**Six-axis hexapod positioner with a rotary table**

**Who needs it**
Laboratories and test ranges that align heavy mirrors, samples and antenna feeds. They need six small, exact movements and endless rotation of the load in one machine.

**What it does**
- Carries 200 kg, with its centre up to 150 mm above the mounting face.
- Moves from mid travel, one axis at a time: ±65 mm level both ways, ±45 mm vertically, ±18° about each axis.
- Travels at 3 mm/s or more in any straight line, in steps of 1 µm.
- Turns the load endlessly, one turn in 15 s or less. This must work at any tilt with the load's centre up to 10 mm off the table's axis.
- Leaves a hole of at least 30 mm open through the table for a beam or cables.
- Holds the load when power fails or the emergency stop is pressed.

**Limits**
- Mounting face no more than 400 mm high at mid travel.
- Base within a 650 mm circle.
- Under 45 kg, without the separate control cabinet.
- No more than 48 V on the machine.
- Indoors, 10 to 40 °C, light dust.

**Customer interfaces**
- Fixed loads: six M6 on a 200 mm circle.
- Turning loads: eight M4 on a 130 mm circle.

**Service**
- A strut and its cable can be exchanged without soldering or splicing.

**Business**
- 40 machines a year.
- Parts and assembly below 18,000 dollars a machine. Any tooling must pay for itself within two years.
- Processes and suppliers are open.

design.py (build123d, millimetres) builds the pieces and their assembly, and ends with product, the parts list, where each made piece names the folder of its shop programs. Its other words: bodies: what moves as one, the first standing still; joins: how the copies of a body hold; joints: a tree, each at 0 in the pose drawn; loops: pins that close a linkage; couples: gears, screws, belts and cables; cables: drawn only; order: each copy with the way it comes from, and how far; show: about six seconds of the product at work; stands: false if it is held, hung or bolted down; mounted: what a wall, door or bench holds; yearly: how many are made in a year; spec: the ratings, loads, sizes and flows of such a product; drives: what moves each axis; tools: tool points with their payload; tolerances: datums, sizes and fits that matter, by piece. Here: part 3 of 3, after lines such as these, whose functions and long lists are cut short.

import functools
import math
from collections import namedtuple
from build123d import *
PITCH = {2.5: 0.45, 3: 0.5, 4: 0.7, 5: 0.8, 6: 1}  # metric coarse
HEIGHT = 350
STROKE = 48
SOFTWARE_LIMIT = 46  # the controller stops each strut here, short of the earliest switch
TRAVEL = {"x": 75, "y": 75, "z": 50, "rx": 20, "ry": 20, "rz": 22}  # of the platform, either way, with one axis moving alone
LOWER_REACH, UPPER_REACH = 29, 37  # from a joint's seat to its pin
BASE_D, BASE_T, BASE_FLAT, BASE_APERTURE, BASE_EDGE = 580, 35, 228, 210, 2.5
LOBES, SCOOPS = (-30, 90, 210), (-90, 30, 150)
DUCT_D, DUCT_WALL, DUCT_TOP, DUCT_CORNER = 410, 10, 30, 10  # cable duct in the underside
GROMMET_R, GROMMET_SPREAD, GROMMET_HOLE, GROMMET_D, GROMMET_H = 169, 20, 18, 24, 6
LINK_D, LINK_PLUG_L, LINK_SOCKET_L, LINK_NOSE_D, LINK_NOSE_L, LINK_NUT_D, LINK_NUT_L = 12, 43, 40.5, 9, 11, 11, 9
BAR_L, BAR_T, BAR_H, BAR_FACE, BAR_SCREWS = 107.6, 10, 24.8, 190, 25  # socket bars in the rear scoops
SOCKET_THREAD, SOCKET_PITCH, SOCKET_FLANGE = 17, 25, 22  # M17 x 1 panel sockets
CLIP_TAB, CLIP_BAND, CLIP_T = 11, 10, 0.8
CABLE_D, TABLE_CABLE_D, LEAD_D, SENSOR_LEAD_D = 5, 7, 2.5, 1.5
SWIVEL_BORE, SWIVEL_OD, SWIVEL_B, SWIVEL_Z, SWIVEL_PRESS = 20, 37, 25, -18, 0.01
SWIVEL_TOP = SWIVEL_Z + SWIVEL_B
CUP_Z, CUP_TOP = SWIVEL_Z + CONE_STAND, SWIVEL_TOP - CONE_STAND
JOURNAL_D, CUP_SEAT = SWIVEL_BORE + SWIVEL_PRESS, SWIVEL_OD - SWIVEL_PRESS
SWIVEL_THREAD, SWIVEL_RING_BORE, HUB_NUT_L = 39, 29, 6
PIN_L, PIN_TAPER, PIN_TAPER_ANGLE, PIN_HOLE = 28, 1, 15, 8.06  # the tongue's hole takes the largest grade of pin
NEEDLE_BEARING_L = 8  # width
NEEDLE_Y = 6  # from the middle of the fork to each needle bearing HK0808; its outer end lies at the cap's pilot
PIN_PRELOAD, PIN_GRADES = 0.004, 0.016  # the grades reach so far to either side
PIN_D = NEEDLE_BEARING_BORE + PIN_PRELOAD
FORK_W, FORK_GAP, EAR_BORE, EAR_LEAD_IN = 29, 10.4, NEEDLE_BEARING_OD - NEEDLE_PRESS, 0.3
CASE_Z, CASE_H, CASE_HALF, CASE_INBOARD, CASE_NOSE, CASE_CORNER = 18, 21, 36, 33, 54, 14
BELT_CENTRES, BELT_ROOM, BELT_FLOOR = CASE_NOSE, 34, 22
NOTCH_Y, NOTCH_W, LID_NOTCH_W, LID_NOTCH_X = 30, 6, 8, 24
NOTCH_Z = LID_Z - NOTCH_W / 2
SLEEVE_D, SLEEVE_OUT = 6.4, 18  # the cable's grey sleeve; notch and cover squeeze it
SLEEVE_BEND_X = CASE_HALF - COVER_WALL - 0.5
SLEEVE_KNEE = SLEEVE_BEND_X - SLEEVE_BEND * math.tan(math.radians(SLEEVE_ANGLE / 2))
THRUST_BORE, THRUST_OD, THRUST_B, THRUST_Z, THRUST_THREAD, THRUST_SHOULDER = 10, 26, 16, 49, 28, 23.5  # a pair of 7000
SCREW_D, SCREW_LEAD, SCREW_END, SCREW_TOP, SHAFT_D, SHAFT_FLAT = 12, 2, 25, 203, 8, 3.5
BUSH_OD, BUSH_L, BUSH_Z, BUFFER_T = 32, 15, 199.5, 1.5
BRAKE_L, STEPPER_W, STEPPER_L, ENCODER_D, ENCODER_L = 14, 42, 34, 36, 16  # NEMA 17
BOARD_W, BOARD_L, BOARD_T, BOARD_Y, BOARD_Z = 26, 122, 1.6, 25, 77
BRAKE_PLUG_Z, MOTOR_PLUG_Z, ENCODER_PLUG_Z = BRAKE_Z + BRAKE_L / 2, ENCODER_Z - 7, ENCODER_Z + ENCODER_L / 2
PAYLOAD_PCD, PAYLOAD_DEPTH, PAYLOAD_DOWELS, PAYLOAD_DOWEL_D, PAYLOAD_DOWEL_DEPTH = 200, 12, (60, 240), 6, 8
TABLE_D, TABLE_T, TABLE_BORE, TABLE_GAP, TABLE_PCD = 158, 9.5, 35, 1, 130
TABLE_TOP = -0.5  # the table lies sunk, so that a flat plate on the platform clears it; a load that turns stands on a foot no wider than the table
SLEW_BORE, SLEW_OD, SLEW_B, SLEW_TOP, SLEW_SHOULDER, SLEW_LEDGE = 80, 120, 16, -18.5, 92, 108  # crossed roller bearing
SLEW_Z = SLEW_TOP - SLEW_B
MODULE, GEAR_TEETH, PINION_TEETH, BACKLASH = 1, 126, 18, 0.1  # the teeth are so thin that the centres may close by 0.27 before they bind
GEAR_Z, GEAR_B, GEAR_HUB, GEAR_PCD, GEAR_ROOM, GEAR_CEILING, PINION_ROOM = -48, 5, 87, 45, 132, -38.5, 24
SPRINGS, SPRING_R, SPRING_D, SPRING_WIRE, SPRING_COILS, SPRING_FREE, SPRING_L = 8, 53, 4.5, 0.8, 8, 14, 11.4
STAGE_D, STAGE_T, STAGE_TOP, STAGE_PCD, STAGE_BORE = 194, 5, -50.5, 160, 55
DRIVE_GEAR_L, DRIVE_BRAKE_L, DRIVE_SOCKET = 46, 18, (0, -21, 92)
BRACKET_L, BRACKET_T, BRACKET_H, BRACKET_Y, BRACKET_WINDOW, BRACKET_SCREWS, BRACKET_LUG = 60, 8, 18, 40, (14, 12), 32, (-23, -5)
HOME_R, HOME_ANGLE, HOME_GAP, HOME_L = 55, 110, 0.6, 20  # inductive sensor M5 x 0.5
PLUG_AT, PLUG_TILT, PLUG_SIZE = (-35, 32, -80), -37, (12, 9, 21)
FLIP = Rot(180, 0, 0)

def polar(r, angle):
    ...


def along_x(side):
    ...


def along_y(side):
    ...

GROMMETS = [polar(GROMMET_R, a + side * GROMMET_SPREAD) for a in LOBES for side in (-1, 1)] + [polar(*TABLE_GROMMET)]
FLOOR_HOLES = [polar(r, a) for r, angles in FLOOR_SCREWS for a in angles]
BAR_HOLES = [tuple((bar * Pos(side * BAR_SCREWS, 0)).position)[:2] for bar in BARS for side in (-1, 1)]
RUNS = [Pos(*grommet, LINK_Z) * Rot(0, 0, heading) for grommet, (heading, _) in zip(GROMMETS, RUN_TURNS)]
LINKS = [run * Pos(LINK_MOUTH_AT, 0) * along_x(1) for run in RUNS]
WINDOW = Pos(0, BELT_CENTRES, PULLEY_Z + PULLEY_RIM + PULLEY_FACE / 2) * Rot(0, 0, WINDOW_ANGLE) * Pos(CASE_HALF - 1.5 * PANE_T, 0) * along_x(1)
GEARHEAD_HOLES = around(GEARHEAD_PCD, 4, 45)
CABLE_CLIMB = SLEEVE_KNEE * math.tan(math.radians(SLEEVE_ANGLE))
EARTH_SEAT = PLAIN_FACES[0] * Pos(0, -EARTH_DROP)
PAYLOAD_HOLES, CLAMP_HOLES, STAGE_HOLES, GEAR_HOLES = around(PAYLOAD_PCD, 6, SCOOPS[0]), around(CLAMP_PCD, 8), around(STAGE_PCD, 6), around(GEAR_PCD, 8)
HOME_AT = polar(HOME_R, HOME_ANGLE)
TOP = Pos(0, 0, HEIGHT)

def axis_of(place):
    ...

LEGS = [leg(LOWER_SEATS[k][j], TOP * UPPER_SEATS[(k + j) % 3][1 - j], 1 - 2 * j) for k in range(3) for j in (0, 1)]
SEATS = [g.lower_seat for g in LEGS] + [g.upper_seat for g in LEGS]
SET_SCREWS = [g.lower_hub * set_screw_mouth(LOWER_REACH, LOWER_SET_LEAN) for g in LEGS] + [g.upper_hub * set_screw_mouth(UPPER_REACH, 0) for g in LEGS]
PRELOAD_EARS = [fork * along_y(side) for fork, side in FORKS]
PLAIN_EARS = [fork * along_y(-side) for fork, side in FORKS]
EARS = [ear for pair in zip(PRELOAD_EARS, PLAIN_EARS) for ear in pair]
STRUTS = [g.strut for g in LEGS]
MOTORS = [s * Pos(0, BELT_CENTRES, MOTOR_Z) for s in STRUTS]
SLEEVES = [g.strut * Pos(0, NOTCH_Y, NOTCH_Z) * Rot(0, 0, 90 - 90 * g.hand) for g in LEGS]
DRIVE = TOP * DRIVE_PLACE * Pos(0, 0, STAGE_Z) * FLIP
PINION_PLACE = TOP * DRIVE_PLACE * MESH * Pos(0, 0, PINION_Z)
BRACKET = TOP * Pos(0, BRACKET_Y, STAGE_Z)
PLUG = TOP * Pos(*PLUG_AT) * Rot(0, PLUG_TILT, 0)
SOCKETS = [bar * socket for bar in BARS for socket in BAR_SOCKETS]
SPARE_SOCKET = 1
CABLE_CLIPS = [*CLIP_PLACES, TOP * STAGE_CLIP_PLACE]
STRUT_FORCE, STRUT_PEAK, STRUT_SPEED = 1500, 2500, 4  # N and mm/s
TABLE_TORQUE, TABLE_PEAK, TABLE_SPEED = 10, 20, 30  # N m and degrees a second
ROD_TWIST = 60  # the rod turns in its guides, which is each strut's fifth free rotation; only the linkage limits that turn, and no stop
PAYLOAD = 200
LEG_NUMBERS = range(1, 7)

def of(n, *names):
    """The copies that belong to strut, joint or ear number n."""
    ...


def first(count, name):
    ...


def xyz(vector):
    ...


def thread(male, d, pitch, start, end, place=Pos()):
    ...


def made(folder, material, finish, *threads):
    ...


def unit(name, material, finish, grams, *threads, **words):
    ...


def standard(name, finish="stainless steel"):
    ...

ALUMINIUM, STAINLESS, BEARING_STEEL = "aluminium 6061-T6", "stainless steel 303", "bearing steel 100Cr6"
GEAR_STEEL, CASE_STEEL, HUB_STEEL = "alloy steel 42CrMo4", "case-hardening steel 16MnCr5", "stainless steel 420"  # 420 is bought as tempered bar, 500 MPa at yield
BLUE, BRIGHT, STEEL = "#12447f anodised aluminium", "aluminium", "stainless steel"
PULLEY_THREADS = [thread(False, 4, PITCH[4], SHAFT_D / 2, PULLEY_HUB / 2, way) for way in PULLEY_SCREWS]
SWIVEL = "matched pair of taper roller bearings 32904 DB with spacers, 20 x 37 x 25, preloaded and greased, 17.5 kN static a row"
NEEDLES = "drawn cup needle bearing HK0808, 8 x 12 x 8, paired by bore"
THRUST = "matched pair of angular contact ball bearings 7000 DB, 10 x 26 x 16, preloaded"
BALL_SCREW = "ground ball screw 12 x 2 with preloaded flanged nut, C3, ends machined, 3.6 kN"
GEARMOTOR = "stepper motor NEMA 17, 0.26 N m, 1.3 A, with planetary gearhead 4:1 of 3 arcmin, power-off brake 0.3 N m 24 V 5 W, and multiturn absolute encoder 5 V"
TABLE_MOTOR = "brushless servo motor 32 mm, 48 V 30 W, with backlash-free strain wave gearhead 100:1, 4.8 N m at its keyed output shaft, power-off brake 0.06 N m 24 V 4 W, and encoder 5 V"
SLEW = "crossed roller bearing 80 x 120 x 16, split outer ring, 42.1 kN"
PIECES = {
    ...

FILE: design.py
    "Split gear": made("split_gear", GEAR_STEEL, "steel"),
    "Gear spring": made("gear_spring", "spring steel", "steel"),
    "Pinion": made("pinion", CASE_STEEL, "steel"),
    "Stage plate": made("stage_plate", ALUMINIUM, BRIGHT, thread(False, 5, 0.5, 0, STAGE_T, Pos(*HOME_AT))),
    "Cable bracket": made("cable_bracket", ALUMINIUM, BLUE),
    "Swivel bearing outer ring": unit(SWIVEL, "bearing steel", "ground steel", 39),
    "Swivel bearing inner ring": unit(SWIVEL, "bearing steel", "ground steel", 76),
    "Hub lock nut": unit("slotted lock nut KM4, M20x1", "steel", "steel", 19, thread(False, SWIVEL_BORE, 1, 0, HUB_NUT_L)),
    "Needle bearing cup": unit(NEEDLES, "case-hardened sheet steel", "bright steel", 1.5),
    "Needle bearing needles": unit(NEEDLES, "bearing steel", "bright steel", 1.2),
    "Thrust bearing outer rings": unit(THRUST, "bearing steel", "ground steel", 22),
    "Thrust bearing inner rings": unit(THRUST, "bearing steel", "ground steel", 16),
    "Ball screw": unit(BALL_SCREW, "bearing steel", "ground steel", 135, thread(True, THRUST_BORE, 0.75, THRUST_Z - 5, THRUST_Z)),
    "Screw lock nut": unit("slotted lock nut KM0, M10x0.75", "steel", "steel", 4, thread(False, THRUST_BORE, 0.75, 0, 4)),
    "Ball nut": unit(BALL_SCREW, "bearing steel", "ground steel", 65),
    "Wear ring": unit("split piston guide ring 35 x 32 x 6", "PTFE", "brown plastic", 3, flexible=True),
    "Magnet ring": unit("split piston magnet ring 34.4 x 29.5 x 4, rubber-bonded NdFeB 0.55 T, magnetised radially, south outside", "rubber", "black rubber", 4),
    "Guide bush": unit("wrapped composite bush 28 x 32 x 15", "steel strip with sintered bronze and PTFE lining", "tin-plated steel", 21),  # sold 0.1 over its seat, and drawn as pressed in
    "Wiper": unit("rod wiper 28 x 35 x 4, NBR in a steel case", "rubber NBR", "black rubber", 4),  # its case is sold 0.2 over its seat, and drawn as pressed in
    "Stop buffer": unit("buffer washer 35 x 29 x 1.5, NBR 90 Shore", "rubber NBR", "black rubber", 1),
    "Screw pulley": unit("timing pulley HTD 3M, 30 teeth, 9 mm belt, bore 8", "aluminium 6061", BRIGHT, 24, *PULLEY_THREADS),
    "Motor pulley": unit("timing pulley HTD 3M, 30 teeth, 9 mm belt, bore 8, without flanges", "aluminium 6061", BRIGHT, 21, *PULLEY_THREADS),
    "Belts": unit("matched pair of timing belts HTD 3M, 3 mm pitch, each 4.5 wide, endless, 198 long, 66 teeth, cut from one sleeve", "rubber", "black rubber", 4, flexible=True),
    "Case window": unit("clear polycarbonate disc 14 x 2", "polycarbonate", "#dfe9ec plastic", 0.4),
    "Gearhead": unit(GEARMOTOR, "steel", "steel", 160, *[thread(False, 3, PITCH[3], 0, 7, Pos(x, y)) for x, y in GEARHEAD_HOLES]),
    "Gearhead shaft": unit(GEARMOTOR, "steel", "ground steel", 20),
    "Brake": unit(GEARMOTOR, "steel", "black paint", 120),
    "Stepper motor": unit(GEARMOTOR, "steel", "black paint", 220),
    "Encoder": unit(GEARMOTOR, "aluminium", "black plastic", 35),
    "Table bearing outer ring": unit(SLEW, "bearing steel", "ground steel", 402),
    "Table bearing inner ring": unit(SLEW, "bearing steel", "ground steel", 298),
    "Table gearhead": unit(TABLE_MOTOR, "steel", "black paint", 210),
    "Table gearhead shaft": unit(TABLE_MOTOR, "steel", "ground steel", 15),
    "Table motor": unit(TABLE_MOTOR, "steel", "black paint", 240),
    "Table brake": unit(TABLE_MOTOR, "steel", "black paint", 70),
    "Pinion key": unit("parallel key DIN6885 A 2 x 2 x 10, steel C45", "steel C45", "bright steel", 0.3),
    "Home sensor": unit("inductive proximity sensor M5x0.5, 0.8 mm, 24 V 10 mA", "stainless steel", STEEL, 3, thread(True, 5, 0.5, -HOME_L, 0)),
    "Sensor lock nut": unit("sensor lock nut M5x0.5, 7 across flats", "stainless steel", STEEL, 0.5, thread(False, 5, 0.5, 0, 2.5)),
    "Sensor plug": unit("latching wire-to-wire plug and socket, 3 pins, 2 A", "PA6", "grey plastic", 3),
    "Socket": unit("panel socket M17x1, 17 pins, keyed, 3.6 A 63 V", "nickel-plated brass", "nickel", 25, thread(True, SOCKET_THREAD, 1, -BAR_T, 0)),
    "Blanking plug": unit("blanking plug M17x1", "nickel-plated brass", "nickel", 15, thread(True, SOCKET_THREAD, 1, -BAR_T, 0)),
    "Strut plug": unit("push-pull cable plug, size 1B, 14 pins, keyed, 3 A 63 V, 12 x 43, with a collet for a screened 5 mm cable", "chrome-plated brass", "chrome", 17),
    "Strut socket": unit("push-pull free socket, size 1B, 14 pins, keyed, 3 A 63 V, 12 x 40.5, with a collet for a screened 5 mm cable", "chrome-plated brass", "chrome", 17),
    "Strut grommet": unit("domed rubber grommet for an 18 mm hole, 5 mm panel, 5 mm cable", "rubber EPDM", "black rubber", 4),
    "Table grommet": unit("domed rubber grommet for an 18 mm hole, 5 mm panel, 7 mm cable", "rubber EPDM", "black rubber", 5),
    "Cable sleeve": unit("rubber cable sleeve for a 5 mm cable, 0.7 wall, 45 long", "rubber CR", "light grey rubber", 0.8),
    "Cable clip": unit("P-clip for a 7 mm cable, M3", "stainless steel", STEEL, 2),
    "Strut clip": unit("P-clip for a 5 mm cable, M3", "stainless steel", STEEL, 1.5),
    "Socket clip": unit("P-clip 12 mm, M3", "stainless steel", STEEL, 3),
    "Bottom plate screw": standard("ISO10642 M3x10"),
    "Clip screw": standard("ISO4762 M3x6"),
    "Strut clip screw": standard("ISO4762 M3x6"),
    "Grease plug": standard("ISO4762 M4x5"),
    "Flange screw": standard("ISO4762 M5x20", "zinc steel"),
    "Pin set screw": standard("ISO4026 M4x6", "blackened steel"),
    "Cap screw": standard("ISO4762 M2.5x8"),
    "Preload screw": standard("ISO4026 M3x8", "blackened steel"),
    "Preload nut": standard("ISO4032 M3"),
    "Fork screw": standard("ISO4762 M3x12"),
    "Dowel": standard("ISO2338 3x8"),
    "Case screw": standard("ISO4762 M4x25"),
    "Tube screw": standard("ISO4762 M4x35"),
    "Nut screw": standard("ISO4762 M2.5x8"),
    "Board screw": standard("ISO4762 M2.5x6"),
    "Pulley set screw": standard("ISO4026 M4x6", "blackened steel"),
    "Motor plate screw": standard("ISO4762 M3x12"),
    "Gearhead screw": standard("ISO10642 M3x10"),
    "Cover screw": standard("ISO7380 M2.5x8"),
    "Earth screw": standard("ISO4762 M3x6"),
    "Clamp screw": standard("ISO4762 M4x12"),
    "Gear screw": standard("ISO4762 M4x30"),
    "Stage plate screw": standard("ISO10642 M4x12"),
    "Table motor screw": standard("ISO4762 M3x10"),
    "Bracket screw": standard("ISO4762 M3x16"),
}


# ---------------------------------------------------------------- what moves, and how
def hub_copies(k):
    """Joint k turns in its flange; joints 1 to 6 stand on the base, 7 to 12 on the platform."""
    own = of(k, "Lower hub") if k <= 6 else of(k - 6, "Upper hub")
    return own + of(k, "Swivel bearing inner ring", "Hub lock nut", "Joint pin", "Pin set screw") + of(2 * k - 1, "Needle bearing needles") + of(2 * k, "Needle bearing needles")


def fork_copies(k):
    own = of(k, "Lower fork", "Lower cap", "Lower preload cap") if k <= 6 else of(k - 6, "Upper fork", "Upper cap", "Upper preload cap")
    return own + of(k, "Preload screw", "Preload nut") + of(2 * k - 1, "Needle bearing cup", "Cap screw") + of(2 * k, "Needle bearing cup", "Cap screw")


RAM = ("Rod", "Ball nut", "Nut screw", "Wear ring", "Magnet ring")
BODIES = {"base": ["Base-1"]}
for n in LEG_NUMBERS:
    BODIES[f"lower hub {n}"] = hub_copies(n)
    BODIES[f"strut {n}"] = fork_copies(n) + of(n, "Fork screw", "Dowel", "Transfer case", "Case window", "Case screw", "Case lid", "Cable sleeve", "Bearing block", "Tube screw", "Thrust bearing outer rings", "Thrust ring",
                                               "Guide tube", "Guide bush", "Wiper", "Stop buffer", "Strut board", "Board screw", "Belts", "Motor plate", "Motor plate screw", "Gearhead",
                                               "Gearhead screw", "Brake", "Stepper motor", "Encoder", "Cover", "Cover screw", "Strut clip", "Strut clip screw", "Grease plug")
    BODIES[f"screw {n}"] = of(n, "Ball screw", "Thrust bearing inner rings", "Screw lock nut", "Screw pulley") + of(n, "Pulley set screw")[:2]
    BODIES[f"motor shaft {n}"] = of(n, "Gearhead shaft", "Motor pulley") + of(n, "Pulley set screw")[2:]
    BODIES[f"rod {n}"] = of(n, *RAM) + fork_copies(n + 6)
    BODIES[f"upper hub {n}"] = hub_copies(n + 6)
BODIES["platform"] = [*[c for n in LEG_NUMBERS for c in of(n, "Upper flange") + of(n + 6, "Flange screw", "Swivel bearing outer ring", "Swivel ring")],
                      *of(1, "Platform", "Table bearing outer ring", "Bearing clamp", "Stage plate", "Table gearhead", "Table motor", "Table brake", "Cable bracket", "Home sensor", "Sensor lock nut", "Sensor plug"),
                      *of(3, "Cable clip", "Clip screw"), *first(2, "Earth screw"), *first(8, "Clamp screw"), *first(6, "Stage plate screw"), *first(4, "Table motor screw"), *first(2, "Bracket screw")]
BODIES["table"] = of(1, "Table", "Table bearing inner ring", "Ring gear", "Split gear") + first(SPRINGS, "Gear spring") + first(len(GEAR_HOLES), "Gear screw")
BODIES["pinion"] = of(1, "Pinion", "Pinion key", "Table gearhead shaft")


def line(place):
    return {"at": xyz(place.position), "axis": xyz(axis_of(place))}


def hinge(name, on, moves, place):
    return {"name": name, "type": "hinge", "on": on, "moves": moves, **line(place)}


# Swivels and pins have no range of their own, as the struts set their angles. The swivels do turn all round; the pins don't, for their forks
# meet the flanges: in the workspace the lower pins swing 16 degrees either way, and the upper ones 31 of their 36 one way and 26 of their 32 the other
# Every set screw, lock nut, threaded ring and fork stud goes in with medium thread lock, for which no join stands
JOINTS, LOOPS, COUPLES, DRIVES, JOINS = [], [], [], [], []

for n, g in enumerate(LEGS, 1):
    JOINTS += [hinge(f"lower swivel {n}", "base", f"lower hub {n}", g.lower_seat),
               hinge(f"lower pin {n}", f"lower hub {n}", f"strut {n}", g.strut * along_y(1)),
               {"name": f"strut {n}", "type": "turn-slide", "on": f"strut {n}", "moves": f"rod {n}", **line(g.strut * Pos(0, 0, BUSH_Z)),
                "range": {"slide": [-STROKE, STROKE], "turn": [-ROD_TWIST, ROD_TWIST]}},
               hinge(f"screw {n}", f"strut {n}", f"screw {n}", g.strut * Pos(0, 0, THRUST_Z + THRUST_B / 2)),
               hinge(f"motor {n}", f"strut {n}", f"motor shaft {n}", MOTORS[n - 1]),
               hinge(f"upper pin {n}", f"rod {n}", f"upper hub {n}", g.fork * along_y(1))]
    if n == 1:
        JOINTS.append(hinge("upper swivel 1", "upper hub 1", "platform", g.upper_seat))
    else:
        LOOPS += [{"between": [f"upper hub {n}", "platform"], **line(g.upper_seat * Pos(0, 0, z))} for z in (SWIVEL_Z + 2, SWIVEL_TOP - 2)]
    # The nut also turns with the rod's twist, 0.006 mm of stroke a degree, which the controller takes off and the couple leaves out
    COUPLES += [{"follows": f"screw {n}", "drive": f"strut {n}.slide", "ratio": -360 / SCREW_LEAD, "between": of(n, "Ball screw", "Ball nut"), "unit": True},
                {"follows": f"motor {n}", "drive": f"screw {n}", "between": of(n, "Motor pulley", "Screw pulley"), "belt": f"Belts-{n}"}]
    DRIVES.append({"joint": f"strut {n}.slide", "by": of(n, "Stepper motor", "Gearhead shaft"), "rated": STRUT_FORCE, "peak": STRUT_PEAK, "speed": STRUT_SPEED, "brake": True})
    JOINS += [[pin, f"Transfer case-{n}", "press"] for pin in of(n, "Dowel")] + [[c, f"Guide tube-{n}", "press"] for c in of(n, "Guide bush", "Wiper")]
    JOINS += [[buffer, seat, "glue"] for buffer, seat in zip(of(n, "Stop buffer"), of(n, "Bearing block", "Guide tube"))]
    JOINS.append([*of(n, "Strut socket", "Socket clip"), "clamp"])
    JOINS.append([*of(n, "Case window", "Transfer case"), "glue"])
    for k, end in ((n, "Lower"), (n + 6, "Upper")):
        JOINS += [[f"Needle bearing cup-{e}", f"{end} fork-{n}", "press"] for e in (2 * k - 1, 2 * k)]
        JOINS += [[f"Swivel bearing outer ring-{k}", f"{end} flange-{n}", "press"], [f"Swivel bearing inner ring-{k}", f"{end} hub-{n}", "press"]]
JOINS.append(["Pinion-1", "Table gearhead shaft-1", "glue"])
JOINTS += [{**hinge("table", "platform", "table", TOP * Pos(0, 0, SLEW_Z + SLEW_B / 2))}, hinge("pinion", "platform", "pinion", PINION_PLACE)]
COUPLES.append({"follows": "pinion", "drive": "table", "ratio": -GEAR_TEETH / PINION_TEETH, "between": ["Pinion-1", "Ring gear-1"]})
DRIVES.append({"joint": "table", "by": ["Table motor-1", "Table gearhead shaft-1"], "rated": TABLE_TORQUE, "peak": TABLE_PEAK, "speed": TABLE_SPEED, "brake": True})


# The limit switches guard the struts only. Moves of several axes are bounded in the controller, whose absolute encoders always know the pose:
# the axes' shares of their TRAVEL have a root sum of squares of 1 at most, and no strut passes SOFTWARE_LIMIT. In that workspace the table's motor
# stays 7 mm off the covers and the forks 0.9 off the flanges' screws, and 200 kg, centred 150 mm above the table, put 1,150 N on a strut at most
def pose(table=0, **axes):
    """What the controller works out: the strut lengths for a pose of the platform about the middle of its top face."""
    x, y, z, rx, ry, rz = (axes.get(axis, 0) for axis in TRAVEL)
    move = Pos(x, y, z) * TOP * Rot(rx, ry, rz) * TOP.inverse()
    length = lambda g, m: ((m * g.fork).position - g.strut.position).length
    strokes = [length(g, move) - length(g, Pos()) for g in LEGS]
    if math.hypot(*[value / TRAVEL[axis] for axis, value in axes.items()]) > 1 or max(map(abs, strokes)) > SOFTWARE_LIMIT:
        raise ValueError(f"{axes} lies outside the workspace")
    return {**{f"strut {n}.slide": round(stroke, 2) for n, stroke in enumerate(strokes, 1)}, "table": table}


def show_move(table=0, **shares):
    return {"move": pose(table, **{axis: share * TRAVEL[axis] for axis, share in shares.items()}), "seconds": 0.7}


SHOW = [show_move(z=1), show_move(z=-1), show_move(x=-1), show_move(y=-1), show_move(rx=-1), show_move(ry=1), show_move(rz=1, table=90), show_move(rz=-1, table=180),
        show_move(x=0.4, z=-0.2, ry=-0.7, table=270), show_move(table=360)]


# ---------------------------------------------------------------- order of assembly
def put(names, place=Pos(), travel=30, **words):
    """The copies come in along the z axis of place."""
    return {"put": names, "from": xyz(axis_of(place)), "travel": travel, **words}


def group(name, start, steps, place, travel, **words):
    return [{"group": name, "steps": [{"put": start}, *steps]}, put([f"@{name}"], place, travel, **words)]


def swivel_steps(k):
    seat, end, n = SEATS[k - 1], "Lower" if k <= 6 else "Upper", (k - 1) % 6 + 1
    steps = [put(of(k, "Swivel bearing outer ring", "Swivel bearing inner ring"), seat, 35), put(of(k, "Swivel ring"), seat, 15), put(of(n, f"{end} hub"), seat, 40), put(of(k, "Hub lock nut"), seat * FLIP, 15)]
    return [*group(f"swivel {k}", of(n, f"{end} flange"), steps, seat, 30), put(of(k, "Flange screw"), seat, 25)]


def fork_steps(k, fork, place, travel):
    """A pair of needle bearings goes in on the bench press, with a packing piece in the slot and a mandrel whose shoulder stops on the ear. Plug gauges then give the grade of the fork's pin."""
    return group(f"fork {k}", [fork], [put(of(e, "Needle bearing cup", "Needle bearing needles"), EARS[e - 1], 15) for e in (2 * k - 1, 2 * k)], place, travel)


def cap_steps(e, cap):
    return [put([cap], EARS[e - 1], 10), put(of(e, "Cap screw"), EARS[e - 1], 12)]


def preload_steps(k, cap):
    ear = PRELOAD_EARS[k - 1]
    return [*cap_steps(2 * k - 1, cap), put(of(k, "Preload screw"), ear, 10), put(of(k, "Preload nut"), ear, 10)]


def pin_steps(k, cap):
    return [put(of(k, "Joint pin"), PLAIN_EARS[k - 1], 32), *cap_steps(2 * k, cap), put(of(k, "Pin set screw"), SET_SCREWS[k - 1], 12)]


def strut_steps(n):
    up = STRUTS[n - 1]
    down, right, left, out, inboard = up * FLIP, up * along_x(1), up * along_x(-1), up * along_y(1), up * along_y(-1)
    low_buffer, high_buffer = of(n, "Stop buffer")
    grubs = [put([grub], way, 15) for grub, way in zip(of(n, "Pulley set screw"), (right, out, right, out))]
    # The screw's lock nut is tightened in the open, where a hook spanner reaches it; only then do the bearings go into their block
    ram = [put(of(n, "Rod"), up, 85), put(of(n, "Nut screw"), down, 110), {"put": of(n, "Wear ring", "Magnet ring"), "in_place": "opened"},
           *group(f"thrust {n}", of(n, "Thrust bearing outer rings", "Thrust bearing inner rings"), [put(of(n, "Thrust ring"), up, 12)], down, 50), put(of(n, "Screw lock nut"), down)]
    steps = [put([low_buffer], up, 10), *group(f"ram {n}", of(n, "Ball screw", "Ball nut"), ram, up, 55), put(of(n, "Screw pulley"), down), *grubs[:2],
             *group(f"tube {n}", of(n, "Guide tube"), [put([high_buffer], down, 135), put(of(n, "Guide bush"), up), put(of(n, "Wiper"), up, 15), put(of(n, "Strut board"), out, 15),
                                                     put(of(n, "Board screw"), out, 12), put(of(n, "Grease plug"), inboard, 10)], up, 220),
             put(of(n, "Case lid"), down), put(of(n, "Tube screw"), down, 40),
             put(of(n, "Cable sleeve"), SLEEVES[n - 1] * along_x(1), 30), put(of(n, "Strut clip"), out, 12), put(of(n, "Strut clip screw"), out, 12),
             *group(f"gearmotor {n}", of(n, "Gearhead", "Gearhead shaft", "Brake", "Stepper motor", "Encoder"),
                    [put(of(n, "Motor plate"), down), put(of(n, "Gearhead screw"), down, 35), put(of(n, "Motor pulley"), down), *grubs[2:]], up, 35),
             put(of(n, "Motor plate screw"), up, 15),
             {"put": of(n, "Belts"), "in_place": "wound"},  # endless: looped over the screw's pulley, slid onto the motor's and tensioned by the motor plate
             *group(f"case {n}", of(n, "Transfer case"),
                    [put(of(n, "Dowel")[:2], down, 12), put(of(n, "Dowel")[2:], up, 12), put(of(n, "Case window"), up * WINDOW, 12), *fork_steps(n, f"Lower fork-{n}", down, 15), put(of(n, "Fork screw"), down, 45)], down, 25),
             put(of(n, "Case screw"), down, 65), put(of(n, "Cover"), up, 250), put(of(n, "Cover screw")[:2], left, 12), put(of(n, "Cover screw")[2:], right, 12),
             *fork_steps(n + 6, f"Upper fork-{n}", up, 25), *preload_steps(n, f"Lower preload cap-{n}"), *preload_steps(n + 6, f"Upper preload cap-{n}")]
    return [*group(f"strut {n}", of(n, "Bearing block"), steps, up, 30), *pin_steps(n, f"Lower cap-{n}")]


def link_steps(n):
    """The plug has come down through the grommet's hole. It is pushed into its socket in the open, and both are laid into the duct."""
    steps = [put(of(n, "Socket clip"), LINKS[n - 1]), put(of(n, "Strut plug"), LINKS[n - 1] * FLIP, 15)]
    return [put(of(n, "Strut grommet"), travel=15), *group(f"link {n}", of(n, "Strut socket"), steps, FLIP, 25), put(of(n + 6, "Strut clip"), FLIP, 25),
            put(of(n + 6, "Strut clip screw") + of(n + 12, "Strut clip screw"), FLIP, 25)]


def socket_steps(b):
    sockets = [f"Socket-{k + 1 - (k > SPARE_SOCKET)}" if k != SPARE_SOCKET else "Blanking plug-1" for k in range(4 * b, 4 * b + 4)]
    return group(f"socket bar {b + 1}", of(b + 1, "Socket bar"), [put(sockets, SOCKETS[4 * b], 20)], FLIP, 35)


FLOOR_SCREW_COPIES = first(len(FLOOR_HOLES + BAR_HOLES), "Bottom plate screw")
STAGE_STEPS = [*group("table drive", of(1, "Table gearhead", "Table gearhead shaft", "Table motor", "Table brake"),
                      [put(["Pinion key-1"], PINION_PLACE * along_x(1), 10), put(["Pinion-1"], travel=20)], FLIP, 25),
               put(first(4, "Table motor screw"), FLIP, 15), put(["Cable bracket-1"], FLIP, 15), put(first(2, "Bracket screw"), FLIP),
               put(["Earth screw-2"], along_y(-1), 12), put(["Cable clip-3"], FLIP, 15), put(["Clip screw-3"], FLIP, 15)]
PLATFORM_STEPS = [put(of(1, "Table bearing outer ring", "Table bearing inner ring"), travel=40), put(["Bearing clamp-1"]), put(first(8, "Clamp screw")), put(["Table-1"], travel=40),
                  *group("gears", ["Ring gear-1"], [put(first(SPRINGS, "Gear spring"), travel=15), put(["Split gear-1"], travel=15)], FLIP, 30), put(first(len(GEAR_HOLES), "Gear screw"), travel=40),
                  *group("stage drive", ["Stage plate-1"], STAGE_STEPS, FLIP, 25), put(first(6, "Stage plate screw"), FLIP, 15),
                  put(["Home sensor-1"], FLIP), put(["Sensor lock nut-1"], FLIP, 20), put(["Sensor plug-1"], FLIP),
                  put(["Earth screw-1"], EARTH_SEAT, 12), *[step for n in LEG_NUMBERS for step in swivel_steps(n + 6)]]
# The platform comes down on to a stand in the base's aperture, with the rods run in. Then one strut after the other is raised, and run out by its motor on to its tongue
RETRACTED = {c: xyz(axis_of(STRUTS[n - 1]) * -40) for n in LEG_NUMBERS
             for c in of(n, *RAM, "Upper fork", "Upper preload cap") + of(n + 6, "Preload screw", "Preload nut") + of(2 * n + 11, "Cap screw")
             + of(2 * n + 11, "Needle bearing cup", "Needle bearing needles") + of(2 * n + 12, "Needle bearing cup", "Needle bearing needles")}
# Last, the machine is turned over in its stand: the socket bars are laid into their windows, the duct is wired, and the floor closes it
# Cables have no steps: the base's leads come wired to their sockets at both ends. A strut's cable comes with its plugs and its grommet, is laid into
# the open notch with its sleeve, and stays with the strut
ORDER = [{"put": ["Base-1"]}, put(["Table grommet-1"], travel=25), put(first(2, "Cable clip"), travel=15), put(first(2, "Clip screw"), travel=15),
         *[step for n in LEG_NUMBERS for step in swivel_steps(n)], *[step for n in LEG_NUMBERS for step in strut_steps(n)],
         *group("platform", ["Platform-1"], PLATFORM_STEPS, Pos(), 140, aside=RETRACTED),
         *[step for n in LEG_NUMBERS for step in pin_steps(n + 6, f"Upper cap-{n}")],
         *socket_steps(0), *socket_steps(1), *[step for n in LEG_NUMBERS for step in link_steps(n)],
         put(["Bottom plate-1"], FLIP, 15), put(FLOOR_SCREW_COPIES, FLIP, 15)]

# ---------------------------------------------------------------- cables
DUCT_LOW, DUCT_HIGH, LEAD_OUT = 9, 22, 16
RETURN_WAY = ((127, 50), (126, 26), (126, 2), (126, -20), (146, -38), (193, -33))  # along the inner wall and round the neighbour's grommet: radius, and angle from the lobe
DUCT_WAYS = ((3, []), (2, [(r, LOBES[0] + a) for r, a in RETURN_WAY]), (7, [(158, 128), (190, 119)]), (0, []),
             (5, [(r, LOBES[2] - a) for r, a in RETURN_WAY]), (4, [(146, 172)]))  # each strut's rear socket; radius and angle of each turn of its lead
SLACK = ((58, [(66, -84, 68), (18, -72, 60), (6, -108, 52), (60, -136, 50)]),  # each strut's loop: how high it leaves its grommet, and its corners
         (84, [(164, 4, 100), (176, 36, 78), (198, 18, 52)]),
         (60, [(96, 146, 62), (136, 112, 76), (116, 74, 70), (84, 112, 60)]),
         (60, [(-44, 140, 90), (-66, 106, 122), (-110, 82, 122), (-116, 92, 76), (-92, 132, 62)]),
         (84, [(-164, 4, 100), (-176, 36, 78), (-198, 18, 52)]),
         (62, [(-62, -98, 88), (-16, -90, 88), (-8, -116, 64), (-62, -142, 52)]))
TABLE_COIL = ((-95, 126), (70, 126), (138, 64), (118, -22), (26, -82), (-90, -44), (-160, 6))
TABLE_RISE = ((-156, 14, 90), (-128, 18, 170), (-98, 40, 250), (-66, 58, 290))


def bent(*corners):
    """Points and directions along a way whose corners are rounded as widely as its straights allow."""
    p = [Vector(c.position if isinstance(c, Location) else c) for c in corners]
    ways = [(b - a).normalized() for a, b in zip(p, p[1:])]
    turns = [0, *[math.tan(math.radians(u.get_angle(v)) / 2) for u, v in zip(ways, ways[1:])], 0]
    room = [(b - a).length / max(s + t, 1e-6) for a, b, s, t in zip(p, p[1:], turns, turns[1:])]
    out = [(p[0], ways[0])]
    for k in range(1, len(p) - 1):
        u, v, r = ways[k - 1], ways[k], min(room[k - 1], room[k])
        middle = p[k] + (v - u).normalized() * r * (math.hypot(1, turns[k]) - 1)
        out += [(p[k] - u * r * turns[k], u), (middle, (u + v).normalized()), (p[k] + v * r * turns[k], v)]
    out.append((p[-1], ways[-1]))
    return [b for a, b in zip([None, *out], out) if a is None or (b[0] - a[0]).length > 1]


def cable(d, *stretches, finish="black rubber"):
    return {"d": d, "finish": finish, "through": [[body, xyz(p), xyz(way)] for body, points in stretches for p, way in points]}


def duct_start(socket, turns, z):
    plug = SOCKETS[socket] * Pos(0, 0, -BAR_T - 4)
    return [plug.position, (plug * Pos(0, 0, -30)).position, *[Vector(*polar(*p), z) for p in turns]]


def duct_way(socket, turns, grommet):
    return bent(*duct_start(socket, turns, DUCT_LOW), (*grommet, DUCT_LOW), (*grommet, DUCT_TOP + 1.5)) + [(Vector(*grommet, BASE_T + GROMMET_H), Vector(0, 0, 1))]


def strut_cables(n):
    g, body, (socket, turns), grommet = LEGS[n - 1], f"strut {n}", DUCT_WAYS[n - 1], GROMMETS[n - 1]
    local = lambda *points: bent(*[g.strut * Pos(*p) for p in points])
    sleeve_x = lambda x, z=0: SLEEVES[n - 1] * Pos(x, 0, z)
    plug_y, mouth, link = BOARD_Y + BOARD_T + 1, sleeve_x(CASE_HALF + SLEEVE_OUT), LINKS[n - 1]
    height, slack = SLACK[n - 1]
    duct = bent(*duct_start(socket, turns, DUCT_HIGH), link * Pos(0, 0, LINK_SOCKET_L + LEAD_OUT), link * Pos(0, 0, LINK_SOCKET_L))
    tail = bent(link * Pos(0, 0, LINK_NOSE_L - LINK_PLUG_L), RUNS[n - 1], (*grommet, DUCT_TOP - 2))
    loop = bent((*grommet, BASE_T + GROMMET_H), (*grommet, height), *slack, sleeve_x(CASE_HALF + SLEEVE_OUT + 16), mouth)
    inside = loop[-1:] + bent(sleeve_x(SLEEVE_BEND_X), sleeve_x(SLEEVE_KNEE), sleeve_x(0, CABLE_CLIMB), sleeve_x(0, BOARD_Z - NOTCH_Z))
    socket_x, socket_y, branch_z = STEPPER_W / 2 + 3, BELT_CENTRES - 5, BOARD_Z - 3
    leads = [local((side * BOARD_W / 2, plug_y, z), (side * x, plug_y, z), (side * x, socket_y, z)) for side, x, z in ((1, socket_x, MOTOR_PLUG_Z), (-1, ENCODER_D / 2 + 4, ENCODER_PLUG_Z))]
    brake = local((0, NOTCH_Y, branch_z), (socket_x, NOTCH_Y, branch_z), (socket_x, NOTCH_Y, BRAKE_PLUG_Z), (socket_x, socket_y, BRAKE_PLUG_Z))  # two cores of the strut's cable
    return [cable(CABLE_D, ("base", duct)), cable(CABLE_D, ("base", tail + loop[:-4]), (body, inside)), *[cable(LEAD_D, (body, lead)) for lead in leads], cable(SENSOR_LEAD_D, (body, brake))]


def table_cables():
    lying = CLIP_T + TABLE_CABLE_D / 2
    through = lambda clip, way: [clip * Pos(0, way * y, lying) for y in (-CLIP_BAND, CLIP_BAND)]
    grommet, socket = GROMMETS[-1], DRIVE * Pos(*DRIVE_SOCKET)
    floor = [(x, y, BASE_T + lying) for x, y in TABLE_COIL]
    coil = bent((*grommet, BASE_T + GROMMET_H), (*grommet, 88), (-146, 110, 41), floor[0], *through(CABLE_CLIPS[0], -1), floor[1], *through(CABLE_CLIPS[1], -1), *floor[3:], TABLE_RISE[0])
    rise = bent(*TABLE_RISE[1:], *through(CABLE_CLIPS[2], 1), socket * Pos(0, 0, -88), socket)
    plug_top, plug_end = PLUG * Pos(0, 0, PLUG_SIZE[2] / 2), PLUG * Pos(0, 0, -PLUG_SIZE[2] / 2)
    sensor, window = TOP * Pos(*HOME_AT, GEAR_Z - HOME_GAP - HOME_L), BRACKET * Pos(0, 0, -BRACKET_WINDOW[1] / 2)
    branch = min((p for p, _ in rise), key=lambda p: (p - (window * Pos(22, 22)).position).length)  # here the sensor's lead leaves the table cable
    return [cable(TABLE_CABLE_D, ("base", duct_way(6, [(128, 160)], grommet) + coil[1:-1]), ("platform", rise)),
            cable(SENSOR_LEAD_D, ("platform", bent(sensor, sensor * Pos(0, 0, -9), sensor * Pos(-30, 0, -9), plug_top * Pos(0, 9, 14), plug_top * Pos(0, 0, 9), plug_top))),
            cable(SENSOR_LEAD_D, ("platform", bent(plug_end, plug_end * Pos(0, 0, -7), window * Pos(-10, -16, -18), window * Pos(0, -14, 0), window * Pos(0, 12, 0), branch)))]


CABLES = [*[c for n in LEG_NUMBERS for c in strut_cables(n)], *table_cables()]


def seat(d, z, size):
    return {"at": [d / 2, 0, z], "size": size}


def cross_bore(d, y, z, size):
    return {"at": [0, y, z], "d": d, "size": size}


# Bearing seats. The swivels' are drawn at the middle of a light press, about k6 and M6, and the needle cups' at the middle of R6; the other rings slide in, and are clamped
# The pin's band is the span of its grades
TOLERANCES = {
    **{f"{end} flange": {"features": [seat(CUP_SEAT, CUP_Z + 5, "JS6")]} for end in ("Lower", "Upper")},
    **{f"{end} hub": {"features": [seat(JOURNAL_D, 0, "js6"), cross_bore(PIN_HOLE, 0, reach, "H7")]} for end, reach in (("Lower", LOWER_REACH), ("Upper", UPPER_REACH))},
    **{f"{end} fork": {"features": [{**cross_bore(EAR_BORE, side * (NEEDLE_Y + NEEDLE_BEARING_L / 2), 0, "JS6"), "ra": 0.8} for side in (-1, 1)]} for end in ("Lower", "Upper")},
    "Joint pin": {"features": [{**seat(PIN_D, PIN_L / 2, [-PIN_GRADES, PIN_GRADES]), "ra": 0.2}]},
    "Bearing block": {"features": [seat(THRUST_OD, THRUST_Z + THRUST_B / 2, "H6")]},
    "Platform": {"features": [seat(SLEW_OD, SLEW_Z + SLEW_B / 2, "H7")]},
    "Table": {"features": [seat(SLEW_BORE, SLEW_Z + SLEW_B / 2, "h6")]},
}

# Supply and signals. The rack is left out; it holds the mains fuse and earth, the drivers, the 48 V, 24 V and 5 V supplies, and the stop input, which takes the torque
# off all seven drives and drops their brakes. Nothing in the robot is over 48 V; the cables' screens bond it to the rack.
#   48 V, up to 1.3 A a phase: rack stepper driver n - rear socket - duct lead - Strut socket-n - Strut plug-n - strut cable - J1 of the strut board - J2 - motor lead - Stepper motor-n
#   24 V, 0.2 A: rack brake output n, with its clamp diode - the same sockets and cable - brake lead - Brake-n
#   5 V, 0.15 A: rack - the same sockets and cable - J1 - J3 - encoder lead - Encoder-n (clock and data pairs to the rack's input n), and the board's two Hall limit switches
#   48 V, 0.8 A (peak 1.5): rack servo driver 7 - table socket - table cable - Table motor-1, with 5 V, 0.1 A for its encoder
#   24 V, 0.2 A: rack brake output 7, with its clamp diode - table cable - the motor's socket - Table brake-1
#   24 V, 10 mA: rack - table cable - Sensor plug-1 - Home sensor-1, to the rack's isolated input
product = {
    "name": "Six-axis positioning hexapod",
    "yearly": 40,
    "pieces": PIECES,
    "bodies": BODIES,
    "joins": JOINS,
    "joints": JOINTS,
    "loops": LOOPS,
    "couples": COUPLES,
    "drives": DRIVES,
    "tools": [{"on": "Table-1", "at": [0, 0, HEIGHT + TABLE_TOP], "payload_kg": PAYLOAD}],
    "cables": CABLES,
    "tolerances": TOLERANCES,
    "order": ORDER,
    "show": SHOW,
    "stands": False,
    "mounted": ["Base-1"],
    "spec": {"grams": 34000, "size": [None, None, HEIGHT], "volts": 48, "watts": 750, "mates": [["Platform-1", f"PCD {PAYLOAD_PCD}"], ["Table-1", f"PCD {TABLE_PCD}"]],
             "loads": [{"on": "Table-1", "newtons": round(9.81 * PAYLOAD), "way": [0, 0, -1], "at": [0, 0, HEIGHT + TABLE_TOP]}]},
}
